**Kick-off memo: bone-anchored above-knee leg**

Our customer is a rehabilitation service that fits leg prostheses, keeps ownership of them and repairs them in its own workshops. Some of its wearers have a bone implant and no socket. They need a complete right leg, from implant to sole, with a knee whose resistance is controlled electronically. We plan 1,000 legs a year.

**Wearer and loads**
- Up to 125 kg; 1,500 N through the forefoot. Three million steps, tested by the methods of ISO 10328.
- The knee brakes 100 N m on stairs and slopes, and bends at least 120° for kneeling.
- In a fall the implant must be spared: let go at 15 N m of twist and at 70 N m of bending at the implant. The wearer must be able to walk on afterwards without new parts.
- If the supply fails, the knee must stay safe to walk on and warn the wearer.

**Must fit**
- The implant's titanium post (yield 830 MPa): 12 mm round for 33 mm, then a 9 mm square, 12 mm long, at its lower end. A neck 0.4 mm deep starts 2 mm above the square.
- The service's modular stock: 34 mm tube, four-sided alignment pyramids held by M8 set screws, and four M6 on a 36 mm square.
- A 27 cm shoe.

**Size and mass**
- At most 4.5 kg.
- Above the ankle, at most 80 mm wide and 115 mm deep, to go under trousers.
- At most 170 mm from the post's upper end to the knee axis.
- Knee axis about 490 mm above the sole for the first wearer; the workshop sets other lengths.
- Alignment: 5 mm of shift both ways, 6° of tilt.

**Daily use**
- On and off by hand, without tools.
- 120 hours between charges.
- IP68; rain, sand and pool water are normal.
- The cell and everything that wears must be replaceable in the service's workshops.

---

**What reaches the implant**

I start with two push-off cases at 1,500 N. For the foot I take the force parallel to the shin at the toe, 143 mm ahead of the tube: 1,500 × 0.143 = 215 N m at the ankle. Higher up the force leans toward the hip. I assume it passes 85 mm ahead of the knee and adapter, which gives 130 N m there. That assumption needs a gait measurement.

The post has to go in and out by hand. A split clamp with a screw needs a key, so I use a four-jaw collet in a 15° cone, closed by a 64 mm collar. Two turns lift the jaws 3 mm and let springs spread them 3 × tan 15° = 0.8 mm, which clears the 0.4 mm neck. The square takes the twist.

For overload, a shear pin is simple but strands the wearer. Spring-loaded rollers in notches can be reset. For twist, two rollers sit 16.5 mm from the axis, each pressed with 260 N against 45° flanks: 2 × 260 × 0.0165 = 8.6 N m, and friction raises that to an estimated 10.4 to 14.9 N m. With 350 N it would be 14 to 20, too much when the grease is poor. For bending, a plate hinges on a 6 mm pin at the rear, and a cam roller 63 mm ahead of it holds with 790 N on a 48° flank: 790 × tan 48° × 0.063 = 55 N m, or 66 to 74 with friction. Shims set both on a test rig. Rollers, cam and notches are hardened 420 steel; the housing and plates are milled aluminium.

At push-off the plate presses up on the front wall with about 130 N m plus 1,500 N × 30 mm, over a 64 mm lever: 2.7 kN. The wall bears under a tenon on the housing, about 100 mm² and 27 MPa, so this lift passes no screw.

**A brake that needs no current**

A motor strong enough for stairs can't live for five days on a cell that fits a shin. A magnetorheological brake draws current for as long as it brakes. A hydraulic cylinder with rotary valves keeps its setting unpowered, so the motors draw current only for changes. A rotary vane would be compact, but its square corners are hard to seal; a round piston takes ordinary rings.

The rod's eye sits 27.7 mm from the knee axis. At 145 bar a 22 mm bore gives 380 mm² × 14.5 MPa = 5.5 kN. The lever is 26.8 mm with the knee straight and 18.2 mm at 60°, so the knee brakes 148 and 100 N m. A 20 mm bore would give only 83 N m at 60°. The stroke is 32 mm.

Flexion and extension each have a hollow 6 mm spool, lapped to its sleeve with 2.5 µm a side. Opposed ports keep side load off it. It needs an estimated 0.012 N m; the gear motor is rated at 0.017 and stalls at 0.07. At 675°/s it crosses its 130° in 0.19 s. Check and relief valves, motors, couplings and seals are bought. The cylinder body is milled 7075, anodised, with a stainless liner and cooling fins. A sprung reservoir takes up the rod's volume and the oil's expansion.

**Frame and joints**

The frame must hold axle and cylinder pivot 165 mm apart. Carbon would be laid up by hand, and aluminium would need a cavity milled some 250 mm deep. At 1,000 a year a mould pays its way, so it is PPS-GF40, formed over one core that draws upward and one that draws downward. Only 6 mm of plastic stands above the axle's holes, and the cylinder's force pulls up on them: each cheek sees 5.5 / 2 = 2.75 kN at 145 bar (3.0 at the relief valves' 160), which a bonded 2 mm titanium strap spreads over 11 cm², or 2.5 MPa.

The knee turns on two sealed needle bearings on a 12 mm hardened axle. The cylinder rocks on 10 mm pins in 7 mm bushes, at 2,750 / 70 = 39 MPa. Kneeling ends on an acetal pad under an aluminium bridge, bonded from cheek to cheek so that the front wall isn't bent.

Between connector and knee, two identical 50 mm blocks with crossed dovetails give the shift, and the pyramid below them the tilt.

**From the knee to the floor**

The 34 × 2 mm tube in 6061 has a section modulus of 1,520 mm³: 215 N m make 141 MPa. The tube receiver and foot adapter are titanium, because their pyramid joint takes the ankle moment at every step.

One 19 mm spring blade would be four times as stiff as two of 9.5 mm. I use two, 45 mm wide, with the front one's toe free to slide. Where they leave the adapter, 1,500 N × 0.160 m over 1,354 mm³ is 177 MPa. Carbon would be lighter. Milled 7075 plate lets me change curve and thickness without a mould, and I accept the weight.

**Cell, leads and water**

A charging socket would be the first leak, so the leg charges through a sealed coil on the calf. Cell and main board lie in a gasketed case behind the shin's front wall. Pull-out tape holds the cell, as prying it out of glue can ignite it. The 950 mAh cell holds 3.5 Wh; at a mean 0.026 W that is 135 hours. Strain gauges in the tube receiver and on the cylinder base, an angle sensor at the knee and an inertial unit tell the controller what the wearer does.

The sheathed leads are 2 mm and run inside. Two loop under the cylinder pivot to the valves. The two in the tube each have a turn of slack, so that the plug between them can be drawn out.

The spools have no return spring, so with a single lead to each motor a break could leave the bending valve open. The straightening valve's lead therefore has eight cores to the other's six: two more feed the bending motor, and either lead can shut the bending valve. A straightened knee then stays straight, wherever the other valve stands. On the charger each lead is tried alone, or the first break would stay hidden. The eight-pole plug doesn't enter the six-pole socket, so a careless repair can't exchange bending and straightening.

A 220 mF reserve can give an estimated 0.5 J. Setting both valves to damped bending and free straightening takes an estimated 0.15 J; the rest sounds a beeper in the case's lid.

**Going together and coming apart**

Sleeve, inserts, straps and bridge are bonded into the frame first. The closed case goes in behind the bridge, then the filled hydraulic unit on its leads, then the flexion stop, pivot pins, head and axle. Tube, foot and connector are built separately and joined last. For service the pivot pins are drawn out by a thread in their ends. The case comes out only after the hydraulic unit, so a new cell is a bench job.

**Against the memo**

Four changes below aren't in the model that follows yet, and each is needed before anyone walks on it: the rod's eye set higher round the axis, links in place of the bending release's hinge, a sideways release, and a catch on the collar.

- Forefoot load, 1,500 N: tenon and tube hold once, at 27 and 141 MPa where 6061 yields at about 275, and so do the blade roots, at 177 where 7075 yields at about 500; the rest, above all the plastic frame and its bonds, is to be tested. Three million steps: to be tested; the blades' bend is one place to watch, at an estimated 205 MPa.
- Braking, 100 N m: reached by the sums up to 60°, with no margin there; the piston's thread and the frame's bonds are to be tested under it. How far a long descent heats and thins the oil has to be worked out. Missed beyond 60°. At 75° the lever is 11 mm and 61 N m remain; the crank passes dead centre near 95°. The rod's eye must sit higher round the axis to delay dead centre, with the pyramid raised out of its way and the cylinder's pivot lowered for the longer stroke; how far has to be worked out.
- Bending, 120°: met, 135° with the thinnest stop. Once the rod's eye has moved, whether the cylinder still clears the blocks at 120° has to be checked.
- Twist release, 15 N m: not shown. The 10.4 to 14.9 rest on estimated friction, with no margin when the grease is poor; the rig must measure it, and a thinner shim correct any excess. Whether the low end holds in walking has to be tested.
- Bending release, 70 N m at the implant: missed. It trips at about 70 N m around its own hinge, 39 mm behind the post. Under 1,000 N the post then bears 70 + 39 = 109 N m, and in a fall on the knee an estimated 134, or 790 MPa against 830. It opens only in the direction of knee bending. Push-off closes it, and my assumed load line then puts 114 N m on the post. The implant team must judge this before any fitting. A pair of links on each side of the housing must replace the hinge, aimed at the post in the collet's mouth, 65 mm higher, so that neither weight nor a fall on the knee adds to the 70 N m; how far they open has to be drawn, and whether 70 N m then holds on stairs has to be measured first. Opening forward at 70 N m too would let go at every push-off if my 114 is right, so that load has to be measured as well. Sideways nothing lets go: a second release must be drawn for that.
- Walking on after a release: met by design; both reset without parts.
- Supply failure: met by design for the cell and for a break in either motor lead, both to be tested.
- Post, modular parts and shoe: met, with a 12 mm collet, 9 mm square, 34 mm clamp, and M8 and M6 as given; the foot is 267 mm long.
- Mass, 4.5 kg: estimated at 3.7 to 4.0 kg, to be weighed.
- Width, 80 mm: 72 over the axle screws and 75 with the connector shifted fully to one side, but missed, at about 90, if it is fully tilted to that side too. Will the service accept that where a wearer needs both? Depth, 115 mm: met, 101, and about 112 with full shift and tilt forward.
- Post's upper end to knee axis, 170 mm: met, 150, which leaves 20 for raising the pyramid and fitting the links. Knee height: met, 487, changed by cutting the tube.
- Shift and tilt: met, 6 mm and 7° each way.
- On and off by hand: two turns by design, but the effort has to be tested. Only friction keeps the collar from working loose, so it needs a catch.
- 120 hours: 135 by the sum, but missed once the cell has lost 12% of its capacity; the draw has to be measured, and a larger cell or earlier exchange chosen.
- IP68, rain, sand and pool water: to be tested. The needle bearings' steel rusts, and must become stainless if their seals let water in.
- Workshop repair: met by design, though the cell is awkward to reach.

design.py (build123d, millimetres) builds the pieces and their assembly, and ends with product, the parts list, where each made piece names the folder of its shop programs. Its other words: bodies: what moves as one, the first standing still; joins: how the copies of a body hold; joints: a tree, each at 0 in the pose drawn; after: joints that move first; holds_by: the pair that keeps a setting, or hand, or load; stops: copies that meet at the end of a range; loops: pins that close a linkage; followers: pushed along until they touch; springs: their two ends; cables: drawn only; order: each copy with the way it comes from, and how far; show: about six seconds of the product at work; stands: false if it is held, hung or bolted down; mounted: what a wall, door or bench holds; in_place: wound, tied or threaded where it sits; carries: the load of its use; yearly: how many are made in a year; spec: the ratings, loads, sizes and flows of such a product; aside: pushed off its place meanwhile; drives: what moves each axis. Part 1 of 4:

FILE: design.py
"""Bone-anchored above-knee leg: overload connector, sliding adapter, hydraulic microprocessor knee, sensor tube and foot."""

import functools
import math
from bisect import bisect
from itertools import accumulate
from typing import NamedTuple

from build123d import *


UP, DOWN, AHEAD, BACK, LEFT, RIGHT = (0, 0, 1), (0, 0, -1), (1, 0, 0), (-1, 0, 0), (0, 1, 0), (0, -1, 0)
SIDES = (-1, 1)
PITCH = {1.6: 0.35, 2: 0.4, 2.5: 0.45, 3: 0.5, 4: 0.7, 5: 0.8, 6: 1, 8: 1.25}  # ISO 261 coarse
SINK = 2.24  # ISO 10642 head, in diameters
DRILL_POINT = 140


class Arc(NamedTuple):
    """Between two points of an outline: that side is an arc, which turns left if its radius is positive."""

    radius: float


class Bore(NamedTuple):
    """A hole. kind: drill, flat (flat-bottomed), ream, bore (flat-bottomed and bored to size), tap or sink (a chamfer only). sink: its mouth's chamfer, across."""

    kind: str
    at: tuple
    along: tuple
    d: float
    depth: float
    sink: float = 0
    through: bool = False
    fine: float = 0

    @property
    def pitch(self):
        return self.fine or PITCH[self.d]

    @property
    def drill(self):
        return round(20 * (self.d - (self.pitch if self.kind == "tap" else {"ream": 0.2, "bore": 0.5}.get(self.kind, 0)))) / 20

    @property
    def drill_depth(self):
        return self.depth + (0 if self.through else 2.5 * self.pitch if self.kind == "tap" else 0.8 * (self.kind == "ream"))


def sin(angle):
    return math.sin(math.radians(angle))


def cos(angle):
    return math.cos(math.radians(angle))


def tan(angle):
    return math.tan(math.radians(angle))


def turned(point, angle):
    """A point of a side view, turned to the left about the origin."""
    return point[0] * cos(angle) - point[1] * sin(angle), point[0] * sin(angle) + point[1] * cos(angle)


def polar(centre, radius, angle):
    return centre[0] + radius * cos(angle), centre[1] + radius * sin(angle)


# ---- Stance
KNEE_HEIGHT = 521.1
SHIN_TILT, THIGH_TILT = 15.5, 15.5
FLEXION = SHIN_TILT + THIGH_TILT
FULL_FLEXION = 135  # with the thinnest stop; thicker ones take off 7.5, 15 or 22.5
BEND_RELEASE = 60

# ---- Overload connector: origin on the implant's axis, in the housing's underside
CONNECTOR_AT = (9, 0, 88)
POST_D, POST_LENGTH = 12, 33
SQUARE, SQUARE_LENGTH = 9, 12
SOCKET_TOP, FITTING_TOP = 29, 40
COLLET_ANGLE, COLLET_D, COLLET_CONE, COLLET_NOSE, COLLET_SLIT = 15, 24, 13, 17, 1.5
JAW_TRAVEL, JAW_FLANGE, JAW_MOUTH, JAW_SPRING_AT, JAW_SPRING_SEAT = 1, (28.4, 1.5), 1.2, (8.2, -3.5), 2.5
JAW_SPRING = dict(wire=0.3, outer=2.3, active_coils=8, free_length=9, fitted_length=2 * JAW_SPRING_SEAT + COLLET_SLIT)
NECK_DEPTH, LIP_LENGTH, NECK_LENGTH = 0.4, 2, 4  # the jaws' lips rise in the neck as they open
COLLAR_D, COLLAR_FOOT, COLLAR_HEIGHT, COLLAR_RECESS, RECESS_DEPTH = 64, 19, 29, 56, 4
COLLAR_THREAD, COLLAR_PITCH = 36, 1.5
COLLAR_HOLLOW, COLLAR_LEDGE, COLLAR_RELIEF = (42, 58, 14), (25.4, 1.5), 3
FLUTE_R, FLUTE_DEPTH, GRIP_HEIGHT, GRIP_STEP = 6, 0.7, 22, 0.8
RING_SEAT = COLLAR_FOOT + COLLAR_HEIGHT - RECESS_DEPTH
PRESSURE_RING_T, PRESSURE_RING_CIRCLE = 3, 23
FLANGE_D, FLANGE_T = 66, 3.5
HOUSING_HEIGHT, CONNECTOR_HALF, BULGE_R, PLATE_T = 14, 26, 31, 3
INNER_HALF = CONNECTOR_HALF - PLATE_T
HUB_D, NOTCHED_D, SLIDE_WASHER_T, SLIDE_WASHER_D = 38, 48, 0.5, 56
SLIDE_WASHER_BORE = HUB_D + 0.4
HUB_FLOAT = 0.2  # so that the disc's screws never clamp the housing
HUB_PLAY = 0.15  # the lock screws press the notched ring oval, and it must not grip the hub
HUB_FOOT, HUB_TOP = -SLIDE_WASHER_T - HUB_FLOAT, HOUSING_HEIGHT + SLIDE_WASHER_T
PLUNGER, PLUNGER_BACK, CROSS_SLOT, PEG, TWIST_SHIM = 12.2, 10.5, 8, (6, 16), (6, 12, 0.5)
TWIST_ROLLER, TWIST_PIN, ROLLER_PLAY = (8, 7), (3, 12), 0.1  # diameter and length
NOTCH_AT, NOTCH_FLANK, NOTCH_LIP, NOTCH_ROOT = 16.5, 45, 2, 3
GUIDE = PLUNGER + 0.1
PLUNGER_Z = HUB_FOOT + GUIDE / 2
LEGS = [(10.5 * i, 9.5 * j) for i in SIDES for j in SIDES]
DISC_T, DISC_BOSS_T, DISC_BOSS_D = 3, 4, 42
DISC_ROOM = -3.9
REAR_TOP, REAR_SLOPE = -33.5, 21.5
BRACKET_FOOT, WALL_BACK, WALL_FRONT, WALL_KNEE, WALL_FOOT = -11.5, 28.5, 38.5, -20, (31.5, -43.5)
HINGE, HINGE_D = (-39, -17), 6
PLATE_SCREWS = [(-34.5, -5.5), (33, -6), (27.5, -38)]
PLATE_EDGE = -25.5
SWELL_HALF, SWELL = 23, [(DISC_ROOM, 5), (-9, 4.5), (-14, 3), (-19, 1.2), (-22.5, 0.3), (-25, -0.1)]  # z, height
LOCK_Z, WALL_SCREW_Y = 8, 18
TENON_HALF, TENON_FOOT, TENON_TIP, TENON_CORNER, TENON_PLAY = 12.5, 3, 34, 3.5, 0.2
KNURL_D, KNURL_WIDTH = 47, 7
SWING_TOP, SWING_FOOT, SWING_REACH, LEDGE = -5, -26, 66, (24, -7)
CAM_D, CAM_STEM, CAM_PLAY, CAM_TIP, CAM_BACK, CAM_TAIL, CAM_SHIM = 16.5, 8, 0.06, 5, 14, -29.5, (8, 14, 0.5)
CAM_ROLLER, CAM_PIN, CAM_NOSE, CAM_FLANK, CAM_LIP = (13, 7), (5, 14), (24, -16.5), 48, 2.5
CHEEK_X, DISC_SLOT = HINGE[0] + SWING_REACH + 0.5, (BULGE_R + 0.6, -0.2)
WALL_POCKET = (8.5, -24, 33.5)  # half width, top, floor
CAM_FLOOR, CAM_LIFT, CAM_STROKE, GUIDE_SCREW_X = -19.5, 0.3, 3.1, -24.5
TONGUE_HALF, TONGUE_ROOT = 13, -33.5

# ---- Sliding adapter and pyramid joints: M6 on a 36 mm square, and the modular pyramid held by four M8 set screws
FOUR_HOLE = [(18 * i, 18 * j) for i in SIDES for j in SIDES]
BLOCK, BLOCK_HEIGHT, BLOCK_CORNER, BLOCK_EDGE, SLIDE_SHIFT = 50, 16, 7, 0.8, 6
DOVETAIL, DOVETAIL_DEPTH, UNDERCUT, SLIDER_LENGTH, SLIDER_PLAY = 16, 9, 14, 30, (0.03, 0.2)
SLIDE_SCREW_X, SLIDE_SCREW_Z, BLOCK_SINK = 6, 6, 6.5
PYRAMID_NECK, PYRAMID_HEIGHT, PYRAMID_CORNER, PYRAMID_ROOT, DOME_R, DOME_FLAT = 12, 11, 0.5, 2.5, 26, 13.5
DOME_CENTRE = -math.sqrt(DOME_R**2 - DOME_FLAT**2)
SET_SCREW_Z, RECEIVER_FOOT = 7.4, -2.5
POCKET, POCKET_CORNER, POCKET_TOP = 20.2, 6, 12  # flared like the pyramid, which tilts 7 degrees each way in it
RECEIVER_D, RECEIVER_PLATE, SCALLOP_R = 44, 5.5, 6.5
KNEE_PYRAMID = 18
ADAPTER_Z = KNEE_PYRAMID + POCKET_TOP + BLOCK_HEIGHT

# ---- Knee head: origin on the knee's axis
EYE, EYE_PIN_D, LUG_HALF, FORK_HALF, FORK_END = (-27.5, 3), 10, 13, 7, -15
HEAD_TOP, HEAD_FRONT, HEAD_HALF, HEAD_DOME_D, HEAD_BEVEL = 12, 21, 22, 40, 0.9
LUG_HEEL, LUG_ROOT = (-38.5, -7), (-6.5, -15.5)
HEAD_HUB_D, HEAD_HUB_END = 22, 24
AXLE_D, NEEDLE_D, NEEDLE_LENGTH, MAGNET_D, MAGNET_T = 12, 18, 14, 26, 2
AXLE_INSERT_D, AXLE_FLANGE_T, THRUST_T = 15, 0.85, 1
STRAP_T, STRAP_R, STRAP_LENGTH, STRAP_END, STRAP_WAY = 2, 12.5, 52, 6, -81
AXLE_CAP_D, AXLE_CAP_T, AXLE_CAP_RECESS = 21, 2.5, 1.2

# ---- Frame: origin on the knee's axis, z up the tube. Rows: z, back, front, half width, fullness
FRAME_FOOT, CLAMP_TOP, ROOM_FLOOR = -263, -228, -241
FRAME_ROWS = [(FRAME_FOOT, -23, 23, 23, 2), (-245, -25, 24, 24, 2.1), (CLAMP_TOP, -29, 25.5, 25, 2.2), (-205, -37, 28.5, 27, 2.3), (-180, -46, 32, 29.5, 2.4),
              (-160, -50, 35, 31, 2.45), (-133, -51.5, 38.5, 32, 2.45), (-100, -52, 42.5, 32.8, 2.45), (-70, -52, 45.5, 33.5, 2.45), (-45, -52, 46.5, 33.8, 2.45), (20, -52, 47, 33.8, 2.45)]
ROOM_ROWS = [(ROOM_FLOOR, -22.5, 20.8, 20.5, 2.1), (CLAMP_TOP, -25, 21.7, 21.3, 2.2), (-205, -32.6, 25, 23.5, 2.35), (-180, -41.6, 28.5, 26, 2.6), (-160, -46, 31.5, 27.3, 2.5), (-133, -47.5, 35, 28, 2.45),
             (-100, -48, 39, 28.5, 2.45), (-70, -48.5, 42.4, 28.8, 2.45), (-45, -49, 43.3, 29, 2.45), (35, -50, 44.1, 29.8, 2.45)]
CHEEKS = (-49.5, 48.5, 32, 2.45)  # above the crease: back, front, half width, fullness
CHEEK_IN, CHEEK_SEAT, CHEEK_SEAT_R, CHEEK_R = 28, 31.2, 19, 13.5
CORE_DRAFT = 0.55
CREASE_Z, CREASE_ANGLE, RIM_ROUND = -50, 57, 1.5
SHIELD_TOP, SHIELD_TIP, SHIELD_R, SHIELD_RAMP = (49, -47), (38, -125), 22, 11
PIVOT, PIVOT_HOLE, PIVOT_CAP_T = (-4, -165), 15, 1.8
PIVOT_PAD, PIVOT_FLANGE, PIVOT_FLANGE_D, PIVOT_TOP = 24.5, 23.3, 28, 29.7
PIVOT_PIN_D, PIVOT_PIN_LENGTH, PIVOT_BUSH, PIVOT_FLOAT = 10, 19, (12, 7, 18, 1), 0.2  # the bush's diameter and length, and its flange's
TUBE_D, TUBE_WALL, TUBE_END, TUBE_INSERTED = 34, 2, -318, 60  # the 34 mm modular tube
SLEEVE_D, SEAT_TOP, LUG_BACK, SLEEVE_LUG, CLAMP_SLIT = 38, -205, -27.5, 6.5, 1.5
SEAT_RIBS, SEAT_RIB, RIB_PLAY = (0, 40, 68, 95, 122, 146), 3.5, 0.2  # angles from the front, width, and the least bond line
CLAMP_X, CLAMP_Z, CLAMP_BOSS = -22.5, (-236, -253), (-17, 12.7)
STOP_HALF, STOP_TOP, STOP_FRONT, STOP_SCREW, STOP_LIP = 12.5, -8, 37.5, (6.5, -15), (2.3, 3)
BRIDGE_FOOT, BRIDGE_ROOF, BRIDGE_EDGE, BRIDGE_BACK = -30, 4, 26, 16  # its roof's thickness and rear edge, and the ends of its wings
BRIDGE_INSIDE = [(STOP_FRONT, 14.5, 4.5), (BRIDGE_EDGE, 23, 20), (BRIDGE_BACK, 26.5)]

# ---- Electronics
CASE_AT, CASE_TILT = (33, 0, -100), 6.4
CASE_LENGTH, CASE_WIDTH, CASE_HEIGHT, CASE_WALL, CASE_RIM, CASE_CORNER, CASE_LEAN = 123, 30, 7.1, 1.2, 1.6, 4.4, 0.5
GASKET_T, GASKET_GAP = 1, 0.7
LID_Z = CASE_HEIGHT + GASKET_GAP
EAR_D, EAR_Y, EAR_FOOT, EAR_PILOT, EAR_BEVEL = 4.4, 17, 3, 1.8, 1
CASE_EARS = [(x, EAR_Y * s) for x in (-54, -18, 18, 54) for s in SIDES]
LID_RIB = (0.2, 2, -38)  # round the lid's lower end: its inset, its height and where it runs out
RAIL_Y, RAIL_WIDTH, KEEL, CASE_PLAY = 6.5, 2.5, (100, 1, 1.2), 0.15  # the keels' length, width and height
TAB_Y, TAB_LENGTH, HOOK = (11.5, 14), 3.5, (2, 2.7)  # the hook's thickness and height
BOARD_LENGTH, BOARD_WIDTH, BOARD_T, BOARD_X, BOARD_Z = 60, 25, 1, -28, 2.2
BOARD_PINS, BOARD_PIN_D = [(-14, -10), (27, 10)], 2
BOARD_PADS = BOARD_PINS + [(-14, 10), (27, -10)]
CELL, CELL_X = (55, 25, 6), 30.5
CELL_TAPE = (12, 0.15, 5)  # width, thickness, and the height of its tab
LEAD_Y, LEAD_NOTCH, ANGLE_LEAD_X = (-9, -4.5, 0, 4.5, 9), 3.1, -4
LEAD_D, CORE_D, GROMMET_D = 2, 0.4, 5  # sheathed leads of AWG 32 cores, for JST SUR and ACH plugs; the grommets' reamed hole
SEAL_BORE, GROMMET = 1.6, (5.5, 1.2, 8, 4)  # as moulded: the bore of every lead's seal; the grommet's waist, groove, flange and tail
SOCKETS = {"flexion valve": (-22, -8), "coil": (-22, 0), "extension valve": (-22, 8), "gauge": (-13.5, -4), "tube": (-13.5, 4), "angle": (ANGLE_LEAD_X - BOARD_X, 5), "cell": (24.5, -3.5)}
LOAD_SOCKET, GAUGE_PAD = (0, 8), 10.5
BEEPER, BEEPER_AT, BEEPER_PADS, BEEPER_ENDS = (15, 0.4), (-10.5, -4), (-9.6, -10.4), [(-3, -1), (-3, -6)]  # on its ceramic, and on its rim
RESERVE, RESERVE_X, RESERVE_PADS, WIRE_PITCH = (21, 14, 2.2, 0.5), -29.5, (-2.3, 7.4), 1.27
ANGLE_BOARD, ANGLE_BOARD_R, ANGLE_PADS = (13, 7), 21.5, (5, 1.4)  # the lead's four pads: x and pitch
ANGLE_PARTS = {"sensor": (-4.1, 0, (3.2, 3.2, 1.2)), "capacitor": (-0.3, 0, (1.1, 1.9, 0.9))}  # x, y and size
CUP_FLOOR, CUP_WALL, CUP_HEIGHT, CUP_PLAY, CUP_TAIL, CUP_PEGS = 1, 1.1, 3.5, 0.15, 6, (-3, 9)
CHARGER_AT, CHARGER_TILT = (-41.9, 0, -200.5), 20
CHARGER_D, CHARGER_EAR, CHARGER_SCREW, CHARGER_STEP, CHARGER_WALL, COIL = 28, 8, 17.5, 1, 1.2, (22, 1.6)
COIL_SOCKET, CHARGER_RING = (4.5, 6), (10, 0.3)

# ---- Hydraulic unit: origin on its lower pivot, z along the rod. Rows: z, back, half width, fullness
BARREL_R, BODY_FOOT, BODY_TOP, CAP_TOP = 15.5, 22, 117, 121.5
BODY_ROWS = [(BODY_FOOT, -35, 20, 3.5), (61, -35, 20, 3.5), (88, -23.1, 19.4, 2.7), (100, -19.3, 19, 2.45), (113, -16.8, 18.5, 2.3), (BODY_TOP, -BARREL_R, BARREL_R, 2)]
FIN_PITCH, FIN_GROOVE, FIN_FOOT, FIN_TOP, FIN_FIRST = 5, 2.5, 46, 114, -24.5
FINS = [(FIN_FIRST + k * FIN_PITCH, floor) for k, floor in enumerate((13, 12.8, 12.5, 13.4, 15, 15.9, 15.3, 13))]  # each groove's x, and its floor's y
ROD_D, ROD_THREAD, ROD_THREAD_LENGTH = 10, 8, 10
BORE_D, LINER_D, LINER_SEAT, LINER_WAIST, LINER_FOOT, LINER_LAND, LINER_TOP, SUMP = 22, 26, 25, 24.4, 54, 5, 101.5, 50
GLAND_THREAD, GLAND_THREAD_FOOT, GLAND_FOOT, GLAND_DISH, END_STOP = 28, 109.5, 100, 1.5, (17, 19.4, 2.4)
PISTON_LENGTH, BUFFER, BUFFER_BORE, EYE_R, EYE_SHANK, EYE_BUSH_D = 10, (15.5, 3), 10.5, 9, 16, 12
VALVE_X, VALVE_Y, SPOOL_D, SPOOL_STEM, SPOOL_TOP, VALVE_PORT, VALVE_RANGE = -24, 7, 6, 4, 68.5, 1.5, 130
SPOOL_FIT = 0.005  # spool and sleeve are lapped as a pair
METERING = (0.4, 0.5, 100)  # a notch's width, its floor's eccentricity and the angle at which it runs out
SLEEVE_FOOT, SLEEVE_SHOULDER, SLEEVE_LANDS, GALLERY, STOP_PIN, STOP_PIN_Z = 33.6, 37, (9.5, 9, 8.5), (7.6, 50, 63), (1.5, 6), 66.8
COUPLING, COUPLING_HUB, COUPLING_DOG = (8, 11), 3.2, (2.4, 2.1)  # Oldham coupling
CARTRIDGE_X, CARTRIDGE, CARTRIDGE_SEAT = 5, (5.5, 7.3), 47.3
RISERS, RISER_INSERT, RISER_SEAT, RISER_D, FOOT_PLUG = [(-17, 0), (-15, VALVE_Y)], (4, 8), 50.2, 3.2, (5, 5.5)
RETURN_PORT, FLEXION_PORT, EXTENSION_PORT, PORT_D, PLUG, FILL_SINK = 39, 52, 61, 3, 4, 2.5
RESERVOIR_TOP, RESERVOIR_ROOF, RESERVOIR_PISTON, RESERVOIR_SEAL, RESERVOIR_FLOOR, SPRING_FLOOR, SPRING_PILOT, VENT = 38, 41, 7, 4.5, 19.3, -9.5, 3, 3.4
OIL_RESERVE = 1.7  # of the reservoir's stroke, for cold and loss; 3.3 are left at its other end for hot oil
BASE_FOOT, BASE_LID_T, DECK, MOTOR_ROOM, SCREW_SEAT = -12, 1.5, 3.5, (15, 29, 4.5), 18
TRUNNION_HALF = PIVOT_FLANGE - PIVOT_BUSH[3] - PIVOT_FLOAT
TRUNNION_END = PIVOT_FLANGE + PIVOT_BUSH[1] - PIVOT_BUSH[3]
TRUNNION_SCREW, TRUNNION_SCREW_Y, TRUNNION_GROOVE = (3, 6), 15, (9, 2.8)  # the diameter and width of the groove's floor
WEB_HALF, WEB_Z, WEB_Y, WEB_WINDOW = 3.5, (7.5, 17.5), (12.5, 21), (-14, 2.7)  # the measuring webs, and the end and corners of the windows beside them
BASE_HALF, BASE_BACK = BODY_ROWS[0][2], BODY_ROWS[0][1]
BASE_SCREWS = [(x, y * s) for x, y in ((9.5, 11.5), (-12, 14.5)) for s in SIDES]
BASE_DOWELS = [(-2, 16 * s) for s in SIDES]
BASE_LID_SCREWS = [(-22, -17.3), (-22, 17.3), (-13.3, 0), (12.8, 0)]
MOTOR, MOTOR_SCREW, MOTOR_SHAFT = (12, 10, 24), 4.5, 7  # N20 gear motor

# ---- Tube's lower end and foot: the foot's origin is in its sole, under the tube
FOOT_PYRAMID, SOLE = -339, -487
TUBE_FOOT = TUBE_END - FOOT_PYRAMID
RECEIVER_BODY_D, RECEIVER_RING_D, RECEIVER_GROOVE = 39, 41, 14
SPIGOT_TOP, SPIGOT_ROOT, GAUGE_BORE, GAUGE_FLOOR, LOAD_BOARD_D = 61, 2, 25, 30, 28
ADAPTER_D, ADAPTER_DOME_D, ADAPTER_RIM, ADAPTER_FOOT = 40, 39.5, -8, -61
ADAPTER_ROWS = [(ADAPTER_FOOT, -14, 6.5, 14.5, 3.5), (-22, -18, 16.5, 17.5, 2.6), (ADAPTER_RIM, -20, 20, 20, 2)]
ADAPTER_POCKET, ADAPTER_WEB = [(x, z, 2.6) for x, z in ((-5, -13), (-2.5, -55), (4, -55), (14, -23))], 13
BLADE_TOP, BLADE_LEAN, BLADE_T, BLADE_WIDTH, BLADE_CORNER = (-11.5, 132), 5.5, 9.5, 45, 6
BLADE_KNEE, BLADE_FALL, BLADE_BENDS, BLADE_END, BLADE_TOE_T = 44, 12, (56, 80), 158, 6.5  # knee, fall and bends of the face between the blades
BLADE_BOLTS, TOE_SCREWS = (12, 31), [(143, 12 * s) for s in SIDES]
INSOLE, SOLE_BLADE_T, SOLE_BLADE = 3, 6, [(-38, 21), (165, 28)]
CLAMP_LENGTH, CLAMP_T, CLAMP_ROUND = 52, 6, 4
SHELL_TOP, SHELL_WALL, SHELL_MID, SHELL_OPENING = 78, 2, 13, (-38, 46, 27)
SHELL_ROWS = [(x, y0, y1, 0, top, (2.8, 4.5), SHELL_MID) for x, y0, y1, top in (
    (-59, -33, 33, 108), (0, -35, 35, 108), (25, -36, 35, 104), (48, -37, 35, 88), (70, -38, 35, 68), (105, -42, 38, 50), (135, -45, 43, 38), (186, -44, 45, 31))]  # below the rim
SHELL_DOMES, TOE_LENGTH = dict(start=32, end=28), 48
TOES = [(208, 30, 12), (205, 10.5, 9.5), (200, -6, 9), (194, -21, 8.5), (184, -34, 8)]  # tip, y, radius
WEDGE_X, WEDGE_TOP, WEDGE_WIDTH, HEEL_LIP = (-28, -16, 52), 38, 36, 5  # its heel, the top of its back, its front


# ---- The slider-crank
def rod_line(flexion):
    """From the lower pivot to the rod's eye, in the frame: length, and lean forward."""
    x, z = turned(EYE, flexion)
    return math.hypot(x - PIVOT[0], z - PIVOT[1]), math.degrees(math.atan2(x - PIVOT[0], z - PIVOT[1]))


EYE_Z, CYLINDER_LEAN = rod_line(FLEXION)
LONGEST, SHORTEST = rod_line(0)[0], math.hypot(*PIVOT) - math.hypot(*EYE)
ROD_LENGTH = round(LONGEST - EYE_SHANK - (GLAND_FOOT - BUFFER[1]), 2)
PISTON_TOP = EYE_Z - EYE_SHANK - ROD_LENGTH


def reservoir_sink(flexion):
    """How far the reserve and the oil that the rod displaces have pushed the reservoir's piston down."""
    return OIL_RESERVE + (LONGEST - rod_line(flexion)[0]) * (ROD_D / BORE_D) ** 2


RESERVOIR_SINK = round(reservoir_sink(FLEXION), 1)
RESERVOIR_FOOT = RESERVOIR_TOP - RESERVOIR_SINK - RESERVOIR_PISTON
# 177 N with the knee straight: through the oil they push the rod out with 37 N, against about 25 N of the seals' drag.
SPRING = dict(wire=2.6, outer=19, active_coils=7, free_length=52.5, fitted_length=RESERVOIR_FOOT - SPRING_FLOOR)


# ---- Sketching
def outline(points, plane=Plane.XY):
    """A face through points (x, y) or (x, y, corner radius), with arcs where an Arc stands between two."""
    corners = [p for p in points if not isinstance(p, Arc)]
    bends = {corners.index(points[k - 1]): p.radius for k, p in enumerate(points) if isinstance(p, Arc)}
    spots, ends, edges = [Vector(p[0], p[1]) for p in corners], [], []
    for k, (corner, here) in enumerate(zip(corners, spots)):
        if len(corner) < 3:
            ends.append((here, here))
            continue
        a, b = (spots[k - 1] - here).normalized(), (spots[(k + 1) % len(spots)] - here).normalized()
        half = a.get_angle(b) / 2
        ends.append((here + a * corner[2] / tan(half), here + b * corner[2] / tan(half)))
        edges.append(Edge.make_three_point_arc(ends[k][0], here + (a + b).normalized() * corner[2] * (1 / sin(half) - 1), ends[k][1]))
    for k in range(len(spots)):
        a, b = ends[k][1], ends[(k + 1) % len(spots)][0]
        if k in bends:
            way, rise = (b - a).normalized(), abs(bends[k]) - math.sqrt(max(bends[k] ** 2 - (b - a).length ** 2 / 4, 0))
            edges.append(Edge.make_three_point_arc(a, (a + b) / 2 + Vector(way.Y, -way.X) * math.copysign(rise, bends[k]), b))
        elif (b - a).length > 1e-6:
            edges.append(Edge.make_line(a, b))
    return plane * Face(Wire.combine(edges)[0])


def spin(points, mode=Mode.ADD):
    """Revolves an outline of (radius, z)."""
    revolve(outline(points, Plane.XZ), Axis.Z, mode=mode)


def across(points, y0, y1, mode=Mode.ADD):
    """Extrudes a side view (x, z) from y0 to y1."""
    extrude(outline(points, Plane.XZ.offset(-y0)), y1 - y0, dir=LEFT, mode=mode)


def lengthwise(points, x0, x1, mode=Mode.ADD):
    """Extrudes a front view (y, z) from x0 to x1."""
    extrude(outline(points, Plane.YZ.offset(x0)), x1 - x0, dir=AHEAD, mode=mode)


def upward(points, z0, z1, mode=Mode.ADD):
    """Extrudes a plan (x, y) from z0 to z1."""
    extrude(outline(points, Plane.XY.offset(z0)), z1 - z0, dir=UP, mode=mode)


def oblong(x0, x1, y0, y1, corner=0):
    return [(x, y, corner)[: 3 if corner else 2] for x, y in ((x0, y0), (x1, y0), (x1, y1), (x0, y1))]


def mirrored(points):
    """An outline that is symmetric about its first axis, from one half."""
    return points + [(p[0], -p[1], *p[2:]) for p in reversed(points) if p[1]]


def ring(inner, outer, z0, z1, edge=0):
    """The outline of a bush between two diameters, with its edges chamfered."""
    r, big = inner / 2, outer / 2
    if not edge:
        return oblong(r, big, z0, z1)
    bore = [(r + edge, z1), (r, z1 - edge), (r, z0 + edge), (r + edge, z0)] if inner else [(0, z1), (0, z0)]
    return [(big - edge, z0), (big, z0 + edge), (big, z1 - edge), (big - edge, z1), *bore]


def groove(d, root, z, width):
    """The points of a groove about z in an outline that runs up the diameter d."""
    return [(d / 2, z - width / 2), (root / 2, z - width / 2), (root / 2, z + width / 2), (d / 2, z + width / 2)]


def hexagon(flats):
    return [polar((0, 0), flats / 2 / cos(30), 60 * k) for k in range(6)]


def aim(at, way):
    """The place at a point whose z points that way."""
    return Plane(at, z_dir=way).location


def sideways(y, at=(0, 0)):
    """For both sides: the place so far out on a cross axis, with z outward."""
    return [aim((at[0], y * s, at[1]), (0, s, 0)) for s in SIDES]


def seat(hole, depth=0):
    """The place of a screw in a hole, so deep below its mouth."""
    return aim(Vector(hole.at) + Vector(hole.along) * depth, -Vector(hole.along))


def both_ends(hole):
    """A through hole that is chamfered at its far end too."""
    return [hole, Bore("sink", tuple(Vector(hole.at) + Vector(hole.along) * hole.depth), tuple(-Vector(hole.along)), hole.d - 0.1, 1, hole.sink)]


def drill(holes):
    for hole in holes:
        r, core, chamfer_depth = hole.d / 2, hole.drill / 2, max(hole.sink - hole.d, 0) / 2
        points = [(0, 0), *([(hole.sink / 2, 0)] if hole.sink else []), (r, chamfer_depth), (r, hole.depth)]
        if hole.through or hole.kind in ("flat", "bore", "sink"):
            points += [(0, hole.depth)]
        else:
            points += [(core, hole.depth), (core, hole.drill_depth)] * (core < r) + [(0, hole.drill_depth + core / tan(DRILL_POINT / 2))]
        add(Solid.revolve(outline(points, Plane.XZ), 360, Axis.Z).moved(aim(hole.at, hole.along)), mode=Mode.SUBTRACT)


# ---- Lofting
def section(x, y0, y1, z0, z1, n, mid, slope):
    """The outline across X at x: y0 to y1 wide at height mid, z0 to z1 high. n: 2 an ellipse, 3 full; (above, below) if they differ. Both halves lean in from mid by slope."""
    y, half, edges = (y0 + y1) / 2, (y1 - y0) / 2, []
    for high, power in zip((z1 - mid, z0 - mid), n if isinstance(n, tuple) else (n, n)):
        lean = min(slope * abs(high), 0.6 * half)
        turns = [k * math.pi / 400 for k in range(401)]
        rise = [abs(math.sin(t)) ** (2 / power) if 0 < k < 400 else 0 for k, t in enumerate(turns)]
        fine = [Vector(x, y + (half - lean * r) * math.copysign(abs(math.cos(t)) ** (2 / power), math.cos(t)), mid + high * r) for t, r in zip(turns, rise)]
        run = [0, *accumulate((b - a).length for a, b in zip(fine, fine[1:]))]
        spots = [(bisect(run, s := run[-1] * k / 12) - 1, s) for k in range(1, 12)]
        points = [fine[0], *(fine[i] + (fine[i + 1] - fine[i]) * ((s - run[i]) / (run[i + 1] - run[i])) for i, s in spots), fine[-1]]
        ways = [Vector(0, -lean, way * high).normalized() * (run[-1] / 12) for way in (1, -1)]
        edges.append(Edge.make_spline(points, ways, parameters=list(range(13)), scale=False))
    return Wire(edges)


def dome(row, depth):
    """Rows that close an end over depth."""
    x, y0, y1, z0, z1, n, mid = row
    y = (y0 + y1) / 2
    return [(x + depth * (1 - math.sqrt(1 - f * f)), y + (y0 - y) * f, y + (y1 - y) * f, mid + (z0 - mid) * f, mid + (z1 - mid) * f, n, mid)
            for f in (0.12, 0.2, 0.3, 0.4, 0.5, 0.6, 0.7, 0.8, 0.87, 0.93, 0.97, 0.99, 1)]


def even(rows):
    """Rows at even steps, on curves that pass through the given ones and never overshoot them."""
    flat = [(*r[:5], *(r[5] if isinstance(r[5], tuple) else (r[5], r[5])), r[6]) for r in rows]
    steps = [math.hypot(b[0] - a[0], max(abs(v - u) for u, v in zip(a[1:5], b[1:5]))) for a, b in zip(flat, flat[1:])]
    rates = [[(v - u) / h for u, v in zip(a, b)] for a, b, h in zip(flat, flat[1:], steps)]
    slopes = [rates[0], *([2 * p * q / (p + q) if p * q > 0 else 0 for p, q in zip(a, b)] for a, b in zip(rates, rates[1:])), rates[-1]]
    out, count = [], min(max(round(sum(steps) / 15), 20), 40)
    for i in range(count):
        s, k = i * sum(steps) / (count - 1), 0
        while k < len(steps) - 1 and s > steps[k]:
            s, k = s - steps[k], k + 1
        t, h = s / steps[k], steps[k]
        r = [(1 + 2 * t) * (1 - t) ** 2 * a + t * (1 - t) ** 2 * h * p + t * t * (3 - 2 * t) * b + t * t * (t - 1) * h * q for a, b, p, q in zip(flat[k], flat[k + 1], slopes[k], slopes[k + 1])]
        out.append((*r[:5], (r[5], r[6]), r[7]))
    return out


def body(rows, wall=0, start=None, end=None, draft=1.5, at=Plane.XY):
    """A smooth solid along X through rows (x, y0, y1, z0, z1, n, mid), with domed ends so deep; with wall, the room inside it."""
    if wall:
        slope = lambda k, i: (rows[min(k + 1, len(rows) - 1)][i] - rows[max(k - 1, 0)][i]) / (rows[min(k + 1, len(rows) - 1)][0] - rows[max(k - 1, 0)][0])
        rows = [(r[0], *(r[i] + wall * math.hypot(1, slope(k, i)) * (1 if i % 2 else -1) for i in range(1, 5)), *r[5:]) for k, r in enumerate(rows)]
    if start:
        rows = dome((rows[0][0] + wall, *rows[0][1:]), start - wall) + rows[1:]
    if end:
        rows = rows[:-1] + dome((rows[-1][0] - wall, *rows[-1][1:]), wall - end)[::-1]
    return Solid.make_loft([at * section(*r, tan(draft)) for r in even(rows)])


STANDING = Plane((0, 0, 0), x_dir=UP, z_dir=LEFT)


def standing(rows):
    """Rows (z, back, front, half width, fullness) of a body that stands upright."""
    return [(z, back, front, -half, half, n, 0) for z, back, front, half, n in rows]


def faceted(rows):
    """An upright solid that runs straight from row to row."""
    return Solid.make_loft([STANDING * section(*r, 0) for r in standing(rows)], ruled=True)


# ---- Implant clamp and twist release
def cone_r(z):
    return COLLET_D / 2 - (RING_SEAT - z) * tan(COLLET_ANGLE)


def rear_x(z):
    return REAR_TOP - (HOUSING_HEIGHT - z) * tan(REAR_SLOPE)


RING_SPOTS = [polar((0, 0), PRESSURE_RING_CIRCLE, 45 + 90 * k) for k in range(4)]
COLLAR_HOLES = [Bore("tap", (x, y, RING_SEAT - COLLAR_FOOT), DOWN, 3, 6, 3.4) for x, y in RING_SPOTS]
PRESSURE_RING_HOLES = [Bore("drill", (x, y, PRESSURE_RING_T), DOWN, 3.4, PRESSURE_RING_T, 3 * SINK, True) for x, y in RING_SPOTS]
FITTING_HOLES = [Bore("tap", (x, y, HUB_FOOT), UP, 4, 9, 4.4) for x, y in LEGS]
DISC_HOLES = [Bore("drill", (x, y, -DISC_BOSS_T), UP, 4.5, DISC_BOSS_T, 4 * SINK, True) for x, y in LEGS]
JAW_HOLES = [Bore("flat", (JAW_SPRING_AT[0], COLLET_SLIT / 2, JAW_SPRING_AT[1]), LEFT, 2.5, JAW_SPRING_SEAT), Bore("flat", (COLLET_SLIT / 2, *JAW_SPRING_AT), AHEAD, 2.5, JAW_SPRING_SEAT)]
PLUNGER_HOLE = Bore("ream", (0, NOTCH_AT, PLUNGER / 2), DOWN, TWIST_PIN[0] - 0.02, PLUNGER, TWIST_PIN[0] + 0.4, True)
PLUNGER_FORK = NOTCH_AT - TWIST_ROLLER[0] / 2 - 0.2
HINGE_LUG_R = HINGE[0] - rear_x(BRACKET_FOOT)
HOUSING_HOLES = [
    Bore("bore", (0, 0, HOUSING_HEIGHT), DOWN, NOTCHED_D, HOUSING_HEIGHT, NOTCHED_D + 1, True),
    *[Bore("tap", (WALL_BACK, WALL_SCREW_Y * s, LOCK_Z), BACK, 4, 7, 4.4) for s in SIDES],
    Bore("tap", (TENON_TIP, 0, LOCK_Z), BACK, 6, TENON_TIP - NOTCHED_D / 2 + 0.5, 6.6, True),
    Bore("flat", (rear_x(0), 0, LOCK_Z), AHEAD, 8, 5),
    Bore("tap", (rear_x(0) + 5, 0, LOCK_Z), AHEAD, 6, 11, 0, True),
    *[Bore("tap", (PLATE_SCREWS[0][0], INNER_HALF * s, PLATE_SCREWS[0][1]), (0, -s, 0), 3, 6, 3.4) for s in SIDES],
    Bore("ream", (HINGE[0], -INNER_HALF, HINGE[1]), LEFT, HINGE_D - 0.03, 2 * INNER_HALF, HINGE_D + 0.6, True)]


def neck(z, length):
    """The points of the post's neck, or of a jaw's lip, from z upward."""
    r, ramp = POST_D / 2, 2 * NECK_DEPTH
    return [(r, z), (r - NECK_DEPTH, z + ramp), (r - NECK_DEPTH, z + ramp + length), (r, z + 2 * ramp + length)]


def make_post():
    """The implant's abutment, which comes with the wearer. The bend release trips at 70 N m about its own hinge, 39 behind the post and 65 below the collet.
    The post then bears 109 N m under 1000 N, 128 under 1500 N and 134 in a fall on the knee: 640 to 790 MPa, where Ti-6Al-4V yields at 830."""
    bar = ring(0, POST_D, -SQUARE_LENGTH, POST_LENGTH, 0.8)
    with BuildPart() as post:
        spin(bar[:2] + neck(RING_SEAT - COLLET_CONE - SOCKET_TOP, NECK_LENGTH) + bar[2:])
        with BuildSketch():
            Circle(POST_D)
            Rectangle(SQUARE - 0.06, SQUARE - 0.06, mode=Mode.SUBTRACT)
        extrude(amount=-SQUARE_LENGTH, mode=Mode.SUBTRACT)
    return post.part


def make_jaw():
    """A quarter of the collet. Origin in the flange that the pressure ring pushes down and the collar's ledge lifts.
    Two turns of the collar lift the jaws, and their springs spread them by 0.8; the lips clear the post from 0.5."""
    r, nose, low, (flange, thick) = POST_D / 2, COLLET_NOSE / 2, cone_r(RING_SEAT - COLLET_CONE), JAW_FLANGE
    with BuildPart() as jaw:
        spin([(r, -COLLET_CONE), (low, -COLLET_CONE), (cone_r(RING_SEAT - thick), -thick), (flange / 2, -thick), (flange / 2, 0), (nose, 0), (nose, RECESS_DEPTH - 0.5),
              (nose - 0.5, RECESS_DEPTH), (r + JAW_MOUTH, RECESS_DEPTH), (r, RECESS_DEPTH - JAW_MOUTH), *neck(-COLLET_CONE, LIP_LENGTH)[:0:-1]])
        upward(oblong(COLLET_SLIT / 2, flange, COLLET_SLIT / 2, flange), -COLLET_CONE, RECESS_DEPTH, Mode.INTERSECT)
        drill(JAW_HOLES)
    return jaw.part


def coil_spring(spring):
    with BuildPart() as coil:
        spin(ring(spring["outer"] - 2 * spring["wire"], spring["outer"], 0, spring["fitted_length"]))
    return coil.part


def make_jaw_spring():
    return coil_spring(JAW_SPRING)


def make_pressure_ring():
    with BuildPart() as pressure_ring:
        spin(ring(COLLET_NOSE + 2 * JAW_TRAVEL, COLLAR_RECESS - 0.2, 0, PRESSURE_RING_T, 0.3))
        drill(PRESSURE_RING_HOLES)
    return pressure_ring.part


LEDGE_TOP = RING_SEAT - COLLAR_FOOT - JAW_FLANGE[1] - 0.1
LEDGE_FOOT = LEDGE_TOP - COLLAR_LEDGE[1]
COLLAR_THREAD_TOP = LEDGE_FOOT - COLLAR_RELIEF


def make_collar():
    """The jaws' flanges lie between its ledge and the pressure ring, so they stay in it when the leg is off."""
    r, thread, floor, room, ledge = COLLAR_D / 2, COLLAR_THREAD / 2, COLLAR_HEIGHT - RECESS_DEPTH, JAW_FLANGE[0] / 2 + JAW_TRAVEL + 0.1, COLLAR_LEDGE[0] / 2
    with BuildPart() as collar:
        spin([(thread + 0.4, 0), (r - 0.6, 0), (r, 0.6), (r, GRIP_HEIGHT), (r - GRIP_STEP, GRIP_HEIGHT + 2 * GRIP_STEP), (r - GRIP_STEP, COLLAR_HEIGHT, 2),
              (COLLAR_RECESS / 2 + 0.4, COLLAR_HEIGHT), (COLLAR_RECESS / 2, COLLAR_HEIGHT - 0.4), (COLLAR_RECESS / 2, floor), (room, floor), (room, LEDGE_TOP), (ledge, LEDGE_TOP),
              (ledge, LEDGE_FOOT), (thread + 0.3, LEDGE_FOOT), (thread + 0.3, COLLAR_THREAD_TOP), (thread, COLLAR_THREAD_TOP), (thread, 0.4)])
        spin(ring(*COLLAR_HOLLOW[:2], 0, COLLAR_HOLLOW[2]), Mode.SUBTRACT)
        with BuildSketch():
            with PolarLocations(r + FLUTE_R - FLUTE_DEPTH, 4, 45):
                Circle(FLUTE_R)
        extrude(amount=COLLAR_HEIGHT, mode=Mode.SUBTRACT)
        drill(COLLAR_HOLES)
    return collar.part


def make_fitting():
    """Collet seat, flange and the four legs that guide the plungers."""
    hub, flange, thread, deck = (HUB_D - HUB_PLAY) / 2, FLANGE_D / 2, COLLAR_THREAD / 2, HUB_TOP + FLANGE_T
    relief = thread - 1.2
    with BuildPart() as fitting:
        spin([(SQUARE / 2, HUB_FOOT), (hub - 0.5, HUB_FOOT), (hub, HUB_FOOT + 0.5), (hub, HUB_TOP), (flange - 0.5, HUB_TOP), (flange, HUB_TOP + 0.5), (flange, deck - 0.8),
              (flange - 0.8, deck), (relief, deck), (relief, deck + 4), (thread, deck + 4), (thread, FITTING_TOP - 1), (thread - 1, FITTING_TOP),
              (cone_r(FITTING_TOP), FITTING_TOP), (cone_r(SOCKET_TOP), SOCKET_TOP), (SQUARE / 2, SOCKET_TOP)])
        with BuildSketch(Plane.XY.offset(HUB_FOOT)):
            Rectangle(GUIDE, FLANGE_D)
            Rectangle(FLANGE_D, CROSS_SLOT)
        extrude(amount=GUIDE, mode=Mode.SUBTRACT)
        upward(oblong(-SQUARE / 2, SQUARE / 2, -SQUARE / 2, SQUARE / 2), HUB_FOOT, SOCKET_TOP, Mode.SUBTRACT)
        drill(FITTING_HOLES)
    return fitting.part


def make_notched_ring():
    """The lock screws' points bite into its knurled band. Two rollers, each pressed with 260 N, climb its flanks at 15 N m at most; shims set this on the test rig."""
    d, apex, side = NOTCHED_D - 0.04, NOTCH_AT + TWIST_ROLLER[0] / 2 / cos(NOTCH_FLANK), TWIST_ROLLER[0]
    plain, foot = ring(HUB_D, d, 0, HOUSING_HEIGHT - 0.05, 0.4), apex - side * tan(NOTCH_FLANK)
    with BuildPart() as notched:
        spin(plain[:2] + groove(d, KNURL_D, LOCK_Z, KNURL_WIDTH) + plain[2:])
        with BuildSketch() as track:
            Circle(HUB_D / 2)
            add(outline([(side, -foot), (side, foot), (0, apex, NOTCH_ROOT), (-side, foot), (-side, -foot), (0, -apex, NOTCH_ROOT)]))
            fillet([v for v in track.vertices() if foot < abs(v.Y) < HUB_D / 2], NOTCH_LIP)
        extrude(amount=HOUSING_HEIGHT, mode=Mode.SUBTRACT)
    return notched.part


def make_plunger():
    """A square fork for its roller, which the fitting's legs guide on both sides of the pin. Origin on the implant's axis."""
    half, nose, gap = PLUNGER / 2, HUB_D / 2 - 0.2, (TWIST_ROLLER[1] + ROLLER_PLAY) / 2
    with BuildPart() as plunger:
        upward([(-half, PLUNGER_BACK), (half, PLUNGER_BACK), (half, nose - 1.2), (2, nose), (-2, nose), (-half, nose - 1.2)], -half, half)
        lengthwise(oblong(PLUNGER_FORK, HUB_D, -gap, gap), -PLUNGER, PLUNGER, Mode.SUBTRACT)
        drill([PLUNGER_HOLE])
    return plunger.part


def roller(size, pin):
    d, length = size
    with BuildPart() as wheel:
        spin(ring(pin[0] + 0.05, d, -length / 2, length / 2, 0.2))
    return wheel.part


def make_twist_roller():
    return roller(TWIST_ROLLER, TWIST_PIN)


def make_slide_washer():
    with BuildPart() as washer:
        spin(ring(SLIDE_WASHER_BORE, SLIDE_WASHER_D, 0, SLIDE_WASHER_T))
    return washer.part


def make_disc():
    """Holds the fitting in the housing. Origin in its upper face."""
    with BuildPart() as disc:
        spin([(0, -DISC_BOSS_T), (DISC_BOSS_D / 2, -DISC_BOSS_T), (DISC_BOSS_D / 2 + 1, -DISC_T), (BULGE_R - 0.3, -DISC_T), (BULGE_R, 0.3 - DISC_T), (BULGE_R, -0.3), (BULGE_R - 0.3, 0), (0, 0)])
        drill(DISC_HOLES)
    return disc.part


def tenon(play, corner):
    """The housing's tenon from the front, wider by play."""
    half = TENON_HALF + play
    return [(-half, HOUSING_HEIGHT), (-half, TENON_FOOT, corner), (half, TENON_FOOT, corner), (half, HOUSING_HEIGHT)]


def make_housing():
    """Its two lugs carry the hinge pin, and the cam wall bears up under its tenon , so the wearer's weight passes no screw.
    Both lock screws are tapped in it."""
    x, z = HINGE
    with BuildPart() as housing:
        across([(rear_x(0), 0), (WALL_BACK, 0), (WALL_BACK, HOUSING_HEIGHT), (REAR_TOP, HOUSING_HEIGHT, 3)], -CONNECTOR_HALF, CONNECTOR_HALF)
        with BuildSketch() as bulge:
            Circle(BULGE_R)
            Rectangle(2 * WALL_BACK - 10, 2 * FLANGE_D, mode=Mode.INTERSECT)
            Rectangle(2 * WALL_BACK, 2 * CONNECTOR_HALF)
            fillet([v for v in bulge.vertices() if abs(v.X) < WALL_BACK - 1], 8)
        extrude(amount=HOUSING_HEIGHT)
        lengthwise(tenon(0, TENON_CORNER), WALL_BACK, TENON_TIP)
        across([(rear_x(BRACKET_FOOT), BRACKET_FOOT), (-BULGE_R - 0.5, BRACKET_FOOT), (-BULGE_R - 0.5, 0), (rear_x(0), 0)], -INNER_HALF, INNER_HALF)
        for s in SIDES:
            across([(x - HINGE_LUG_R, BRACKET_FOOT), (x - HINGE_LUG_R, z), Arc(HINGE_LUG_R), (x + HINGE_LUG_R, z), (x + HINGE_LUG_R, BRACKET_FOOT)], *sorted(((TONGUE_HALF + 0.1) * s, INNER_HALF * s)))
        drill(HOUSING_HOLES)
    return housing.part


# ---- Bend release
WALL_HOLES = [
    *[Bore("drill", (WALL_FRONT, WALL_SCREW_Y * s, LOCK_Z), BACK, 4.5, WALL_FRONT - WALL_BACK, 4 * SINK, True) for s in SIDES],
    Bore("drill", (WALL_FRONT, 0, LOCK_Z), BACK, 6.6, WALL_FRONT - TENON_TIP, 0, True),
    Bore("drill", (WALL_FRONT, 0, 2), BACK, 2.5, 2.5),
    *[Bore("tap", (x, INNER_HALF * s, z), (0, -s, 0), 3, 6) for x, z in PLATE_SCREWS[1:] for s in SIDES]]
SWING_HALF = INNER_HALF - 0.15
SWING_FRONT = HINGE[0] + SWING_REACH

SWING_HOLES = [
    *both_ends(Bore("ream", (HINGE[0], TONGUE_HALF, HINGE[1]), RIGHT, HINGE_D + 0.05, 2 * TONGUE_HALF, HINGE_D + 0.6, True)),
    Bore("bore", (SWING_FRONT, 0, CAM_NOSE[1]), BACK, CAM_D, SWING_FRONT - CAM_FLOOR, CAM_D + 0.8),
    Bore("ream", (CAM_FLOOR, 0, CAM_NOSE[1]), BACK, CAM_STEM, CAM_FLOOR - CAM_TAIL + CAM_STROKE),
    Bore("tap", (GUIDE_SCREW_X, 0, SWING_FOOT), UP, 4, SWING_TOP - SWING_FOOT, 4 * SINK, True),
    *[Bore("tap", (x + SLIDE_SHIFT - CONNECTOR_AT[0], y, SWING_FOOT), UP, 6, 12, 6.6) for x, y in FOUR_HOLE]]
CAM_HOLE = Bore("ream", (0, CAM_D / 2, 0), RIGHT, CAM_PIN[0] - 0.02, CAM_D, 0, True)
CAM_FORK, CAM_APEX = -CAM_ROLLER[0] / 2 - 0.5, CAM_TIP / cos(45)
CAM_SLOT = (GUIDE_SCREW_X - CAM_NOSE[0] - 2 - CAM_LIFT, GUIDE_SCREW_X - CAM_NOSE[0] + 2 + CAM_STROKE, 4.3)  # its ends, and its width


def side_plate_holes(side):
    return [*[Bore("drill", (x, CONNECTOR_HALF * side, z), (0, -side, 0), 3.4, PLATE_T, 3 * SINK, True) for x, z in PLATE_SCREWS],
            Bore("ream", (HINGE[0], CONNECTOR_HALF * side, HINGE[1]), (0, -side, 0), HINGE_D + 0.05, PLATE_T, HINGE_D + 0.8, True)]


def make_cam_wall():
    """The front wall: a mortise whose floor bears up on the housing's tenon, a ledge that the swing plate shuts on, and under it the groove whose flank holds the cam's roller.
    Pressed with 790 N, the roller climbs it at 70 N m; shims set this on the test rig. The flat track below is the ramp on which it shuts again, at 20 N m."""
    r, cheek, (pocket_half, pocket_top, pocket_floor) = CAM_ROLLER[0] / 2, CHEEK_X, WALL_POCKET
    centre = polar(CAM_NOSE, 0.7, 90 - CAM_FLANK)
    flank = polar(centre, r, -CAM_FLANK)
    lip = (cheek, flank[1] - (flank[0] - cheek) / tan(CAM_FLANK))
    with BuildPart() as wall:
        across([(WALL_FRONT, HOUSING_HEIGHT, 2), (WALL_BACK, HOUSING_HEIGHT), (WALL_BACK, DISC_SLOT[1]), (*DISC_SLOT, 0.5), (DISC_SLOT[0], DISC_ROOM, 0.5), (LEDGE[0], DISC_ROOM), LEDGE,
                (cheek, LEDGE[1], 0.5), (cheek, centre[1] + math.sqrt(r**2 - (cheek - centre[0]) ** 2)), Arc(-r), flank, (*lip, CAM_LIP),
                (cheek, -29.5, 12), (22.3, WALL_FOOT[1], 3), (*WALL_FOOT, 4), (WALL_FRONT, WALL_KNEE, 4)], -CONNECTOR_HALF, CONNECTOR_HALF)
        across(oblong(0, cheek, 2 * WALL_FOOT[1], pocket_top), -pocket_half, pocket_half, Mode.SUBTRACT)
        for s in SIDES:
            across(oblong(0, 2 * WALL_FRONT, 2 * WALL_FOOT[1], 0), *sorted((INNER_HALF * s, 2 * INNER_HALF * s)), Mode.SUBTRACT)
        lengthwise(oblong(-pocket_half, pocket_half, WALL_FOOT[1], pocket_top, 3.5), pocket_floor, 2 * WALL_FRONT, Mode.SUBTRACT)
        lengthwise(tenon(TENON_PLAY, TENON_CORNER - TENON_PLAY), WALL_BACK, TENON_TIP + TENON_PLAY, Mode.SUBTRACT)
        drill(WALL_HOLES)
    return wall.part


def make_right_plate():
    """It swells just below the twist unit, whose bulge it carries on."""
    def wave(z, height):
        a, b = (Vector(SWELL_HALF * s, 0.3 - CONNECTOR_HALF, z) for s in SIDES)
        return Wire([Edge.make_spline([a, Vector(0, -CONNECTOR_HALF - height, z), b], [Vector(1, -0.05, 0), Vector(1, 0.05, 0)]), *Wire.make_polygon([b, b + LEFT, a + LEFT, a], close=False).edges()])

    with BuildPart() as plate:
        across([(WALL_FRONT, 0), (rear_x(0), 0), (rear_x(-21), -21, 5.5), (-28.5, PLATE_EDGE, 10), (24, PLATE_EDGE, 5), (22, WALL_FOOT[1], 4), (*WALL_FOOT, 4), (WALL_FRONT, WALL_KNEE, 4)],
               -CONNECTOR_HALF, -INNER_HALF)
        add(Solid.make_loft([wave(*row) for row in SWELL]))
        with BuildSketch(Plane.XY.offset(DISC_ROOM)):
            Circle(BULGE_R + 0.3)
            Rectangle(36, 2 * FLANGE_D)
        extrude(amount=-DISC_ROOM, mode=Mode.SUBTRACT)
        drill(side_plate_holes(-1))
    return plate.part


def make_left_plate():
    with BuildPart() as plate:
        add(make_right_plate())
        mirror(about=Plane.XZ, mode=Mode.REPLACE)
    return plate.part


def make_swing_plate():
    """Carries the leg on its tongue, between the housing's lugs. Its tail meets the housing's bracket when it has swung open.
    The cam runs, greased, in its hard-anodised bore, which is wider than the disc springs: with the guide screw out, cam, springs and shim draw out together."""
    front = lambda z: (HINGE[0] + math.sqrt(SWING_REACH**2 - (z - HINGE[1]) ** 2), z)
    touch, neck = polar(HINGE, BRACKET_FOOT - HINGE[1], 90 + BEND_RELEASE), BRACKET_FOOT - 0.5
    with BuildPart() as swing:
        across([front(SWING_FOOT), Arc(SWING_REACH), front(LEDGE[1]), (21, LEDGE[1], 5), (17, SWING_TOP), (-25, SWING_TOP, 2), (-29.5, neck, 4.5),
                (*polar(touch, (neck - touch[1]) / sin(BEND_RELEASE), BEND_RELEASE), 4.5), polar(touch, 3.5, 180 + BEND_RELEASE), (-43, -22, 3), (-29, SWING_FOOT)], -SWING_HALF, SWING_HALF)
        for s in SIDES:
            upward(oblong(2 * HINGE[0], TONGUE_ROOT, *sorted((TONGUE_HALF * s, CONNECTOR_HALF * s))), SWING_FOOT, SWING_TOP, Mode.SUBTRACT)
        drill(SWING_HOLES)
    return swing.part


def cam_blank():
    r, stem, back, tail = (CAM_D - CAM_PLAY) / 2, (CAM_STEM - CAM_PLAY) / 2, CAM_BACK - CAM_NOSE[0], CAM_TAIL - CAM_NOSE[0]
    with BuildPart() as blank:
        spin([(0, tail), (stem - 0.5, tail), (stem, tail + 0.5), (stem, back), (r - 0.4, back), (r, back + 0.4), (r, CAM_APEX), (0, CAM_APEX)])
    return blank.part


def make_cam():
    """A fork for the roller, and a stem that guides the disc springs; the guide screw in its slot keeps it in and upright. Origin on the roller's axis, z forward."""
    tail, gap, (slot_start, slot_end, slot) = CAM_TAIL - CAM_NOSE[0], (CAM_ROLLER[1] + ROLLER_PLAY) / 2, CAM_SLOT
    with BuildPart() as cam:
        add(cam_blank())
        across([(-CAM_D, tail), (CAM_D, tail), (CAM_D, CAM_APEX - CAM_D), (0, CAM_APEX, CAM_TIP), (-CAM_D, CAM_APEX - CAM_D)], -CAM_D, CAM_D, Mode.INTERSECT)
        upward(oblong(-CAM_D, CAM_D, -gap, gap), CAM_FORK, CAM_APEX, Mode.SUBTRACT)
        lengthwise(oblong(-slot / 2, slot / 2, slot_start, slot_end, slot / 2), -CAM_D, CAM_D, Mode.SUBTRACT)
        drill([CAM_HOLE])
    return cam.part


def make_cam_roller():
    return roller(CAM_ROLLER, CAM_PIN)


# ---- Sliding adapter and pyramids
BLOCK_HOLES = [
    *[Bore("flat", (x, y, 0), UP, 11, BLOCK_SINK) for x, y in FOUR_HOLE],
    *[Bore("drill", (x, y, BLOCK_SINK), UP, 6.6, BLOCK_HEIGHT - BLOCK_SINK, 0, True) for x, y in FOUR_HOLE],
    *[Bore("tap", (SLIDE_SCREW_X * s, -BLOCK / 2, SLIDE_SCREW_Z), LEFT, 5, (BLOCK - DOVETAIL) / 2, 5.5, True) for s in SIDES]]
RECEIVER_HOLES = [Bore("tap", (x, y, POCKET_TOP), DOWN, 6, POCKET_TOP - RECEIVER_PLATE, 6.6, True) for x, y in FOUR_HOLE]
PYRAMID_FACE = PYRAMID_NECK / 2 + SET_SCREW_Z * tan(UNDERCUT)
SET_SCREW_START = 20


def set_screw_holes():
    """Square to the pyramid's four faces."""
    mouth = polar((PYRAMID_FACE, SET_SCREW_Z), SET_SCREW_START, -UNDERCUT)
    return [Bore("tap", (*polar((0, 0), mouth[0], a), mouth[1]), (*polar((0, 0), -cos(UNDERCUT), a), sin(UNDERCUT)), 8, SET_SCREW_START - 2, 0, True) for a in (0, 90, 180, 270)]


def dovetail(play, z0, z1):
    flank = lambda z: DOVETAIL / 2 - play + z * tan(UNDERCUT)
    return [(flank(z0), z0), (flank(z1), z1), (-flank(z1), z1), (-flank(z0), z0)]


def dome_z(r):
    return DOME_CENTRE + math.sqrt(DOME_R**2 - r**2)


def dome_r(z):
    return math.sqrt(DOME_R**2 - (z - DOME_CENTRE) ** 2)


def pyramid_plan(grow):
    """The pyramid's neck, with its corners broken, larger by grow."""
    half, corner = PYRAMID_NECK / 2 + grow, PYRAMID_CORNER + grow * (2 - math.sqrt(2))
    return mirrored([(half, half - corner), (half - corner, half), (corner - half, half), (-half, half - corner)])


def pyramid(base, d, foot):
    """A pyramid with a rounded root on its dome, which is d across and runs down to foot."""
    with BuildPart() as head:
        spin([(0, foot), (d / 2, foot), (d / 2, base + dome_z(d / 2)), Arc(DOME_R), (DOME_FLAT, base), (0, base)])
        loft([outline(pyramid_plan(z * tan(UNDERCUT)), Plane.XY.offset(base + z)) for z in (0, PYRAMID_HEIGHT)])
        fillet(head.edges().filter_by(GeomType.CIRCLE, reverse=True).filter_by(lambda e: abs(e.center().Z - base) < 1e-6), PYRAMID_ROOT)
    add(head.part)


def dome_seat():
    """The points of a receiver's seat, from the axis out."""
    return [(0, dome_z(POCKET / 2 - 1)), (POCKET / 2 - 1, dome_z(POCKET / 2 - 1)), Arc(-DOME_R), (dome_r(RECEIVER_FOOT), RECEIVER_FOOT)]


def pyramid_pocket():
    half = POCKET / 2 + POCKET_TOP * tan(UNDERCUT)
    extrude(outline(oblong(-half, half, -half, half, POCKET_CORNER), Plane((0, 0, POCKET_TOP), x_dir=AHEAD, z_dir=DOWN)), POCKET_TOP - RECEIVER_FOOT, taper=UNDERCUT, mode=Mode.SUBTRACT)


def make_slide_block():
    """Origin in the face that slides."""
    with BuildPart() as block:
        with BuildSketch():
            RectangleRounded(BLOCK, BLOCK, BLOCK_CORNER)
        extrude(amount=BLOCK_HEIGHT)
        chamfer(block.edges().filter_by(Plane.XY), BLOCK_EDGE)
        lengthwise(dovetail(0, 0, DOVETAIL_DEPTH), -BLOCK, BLOCK, Mode.SUBTRACT)
        drill(BLOCK_HOLES)
    return block.part
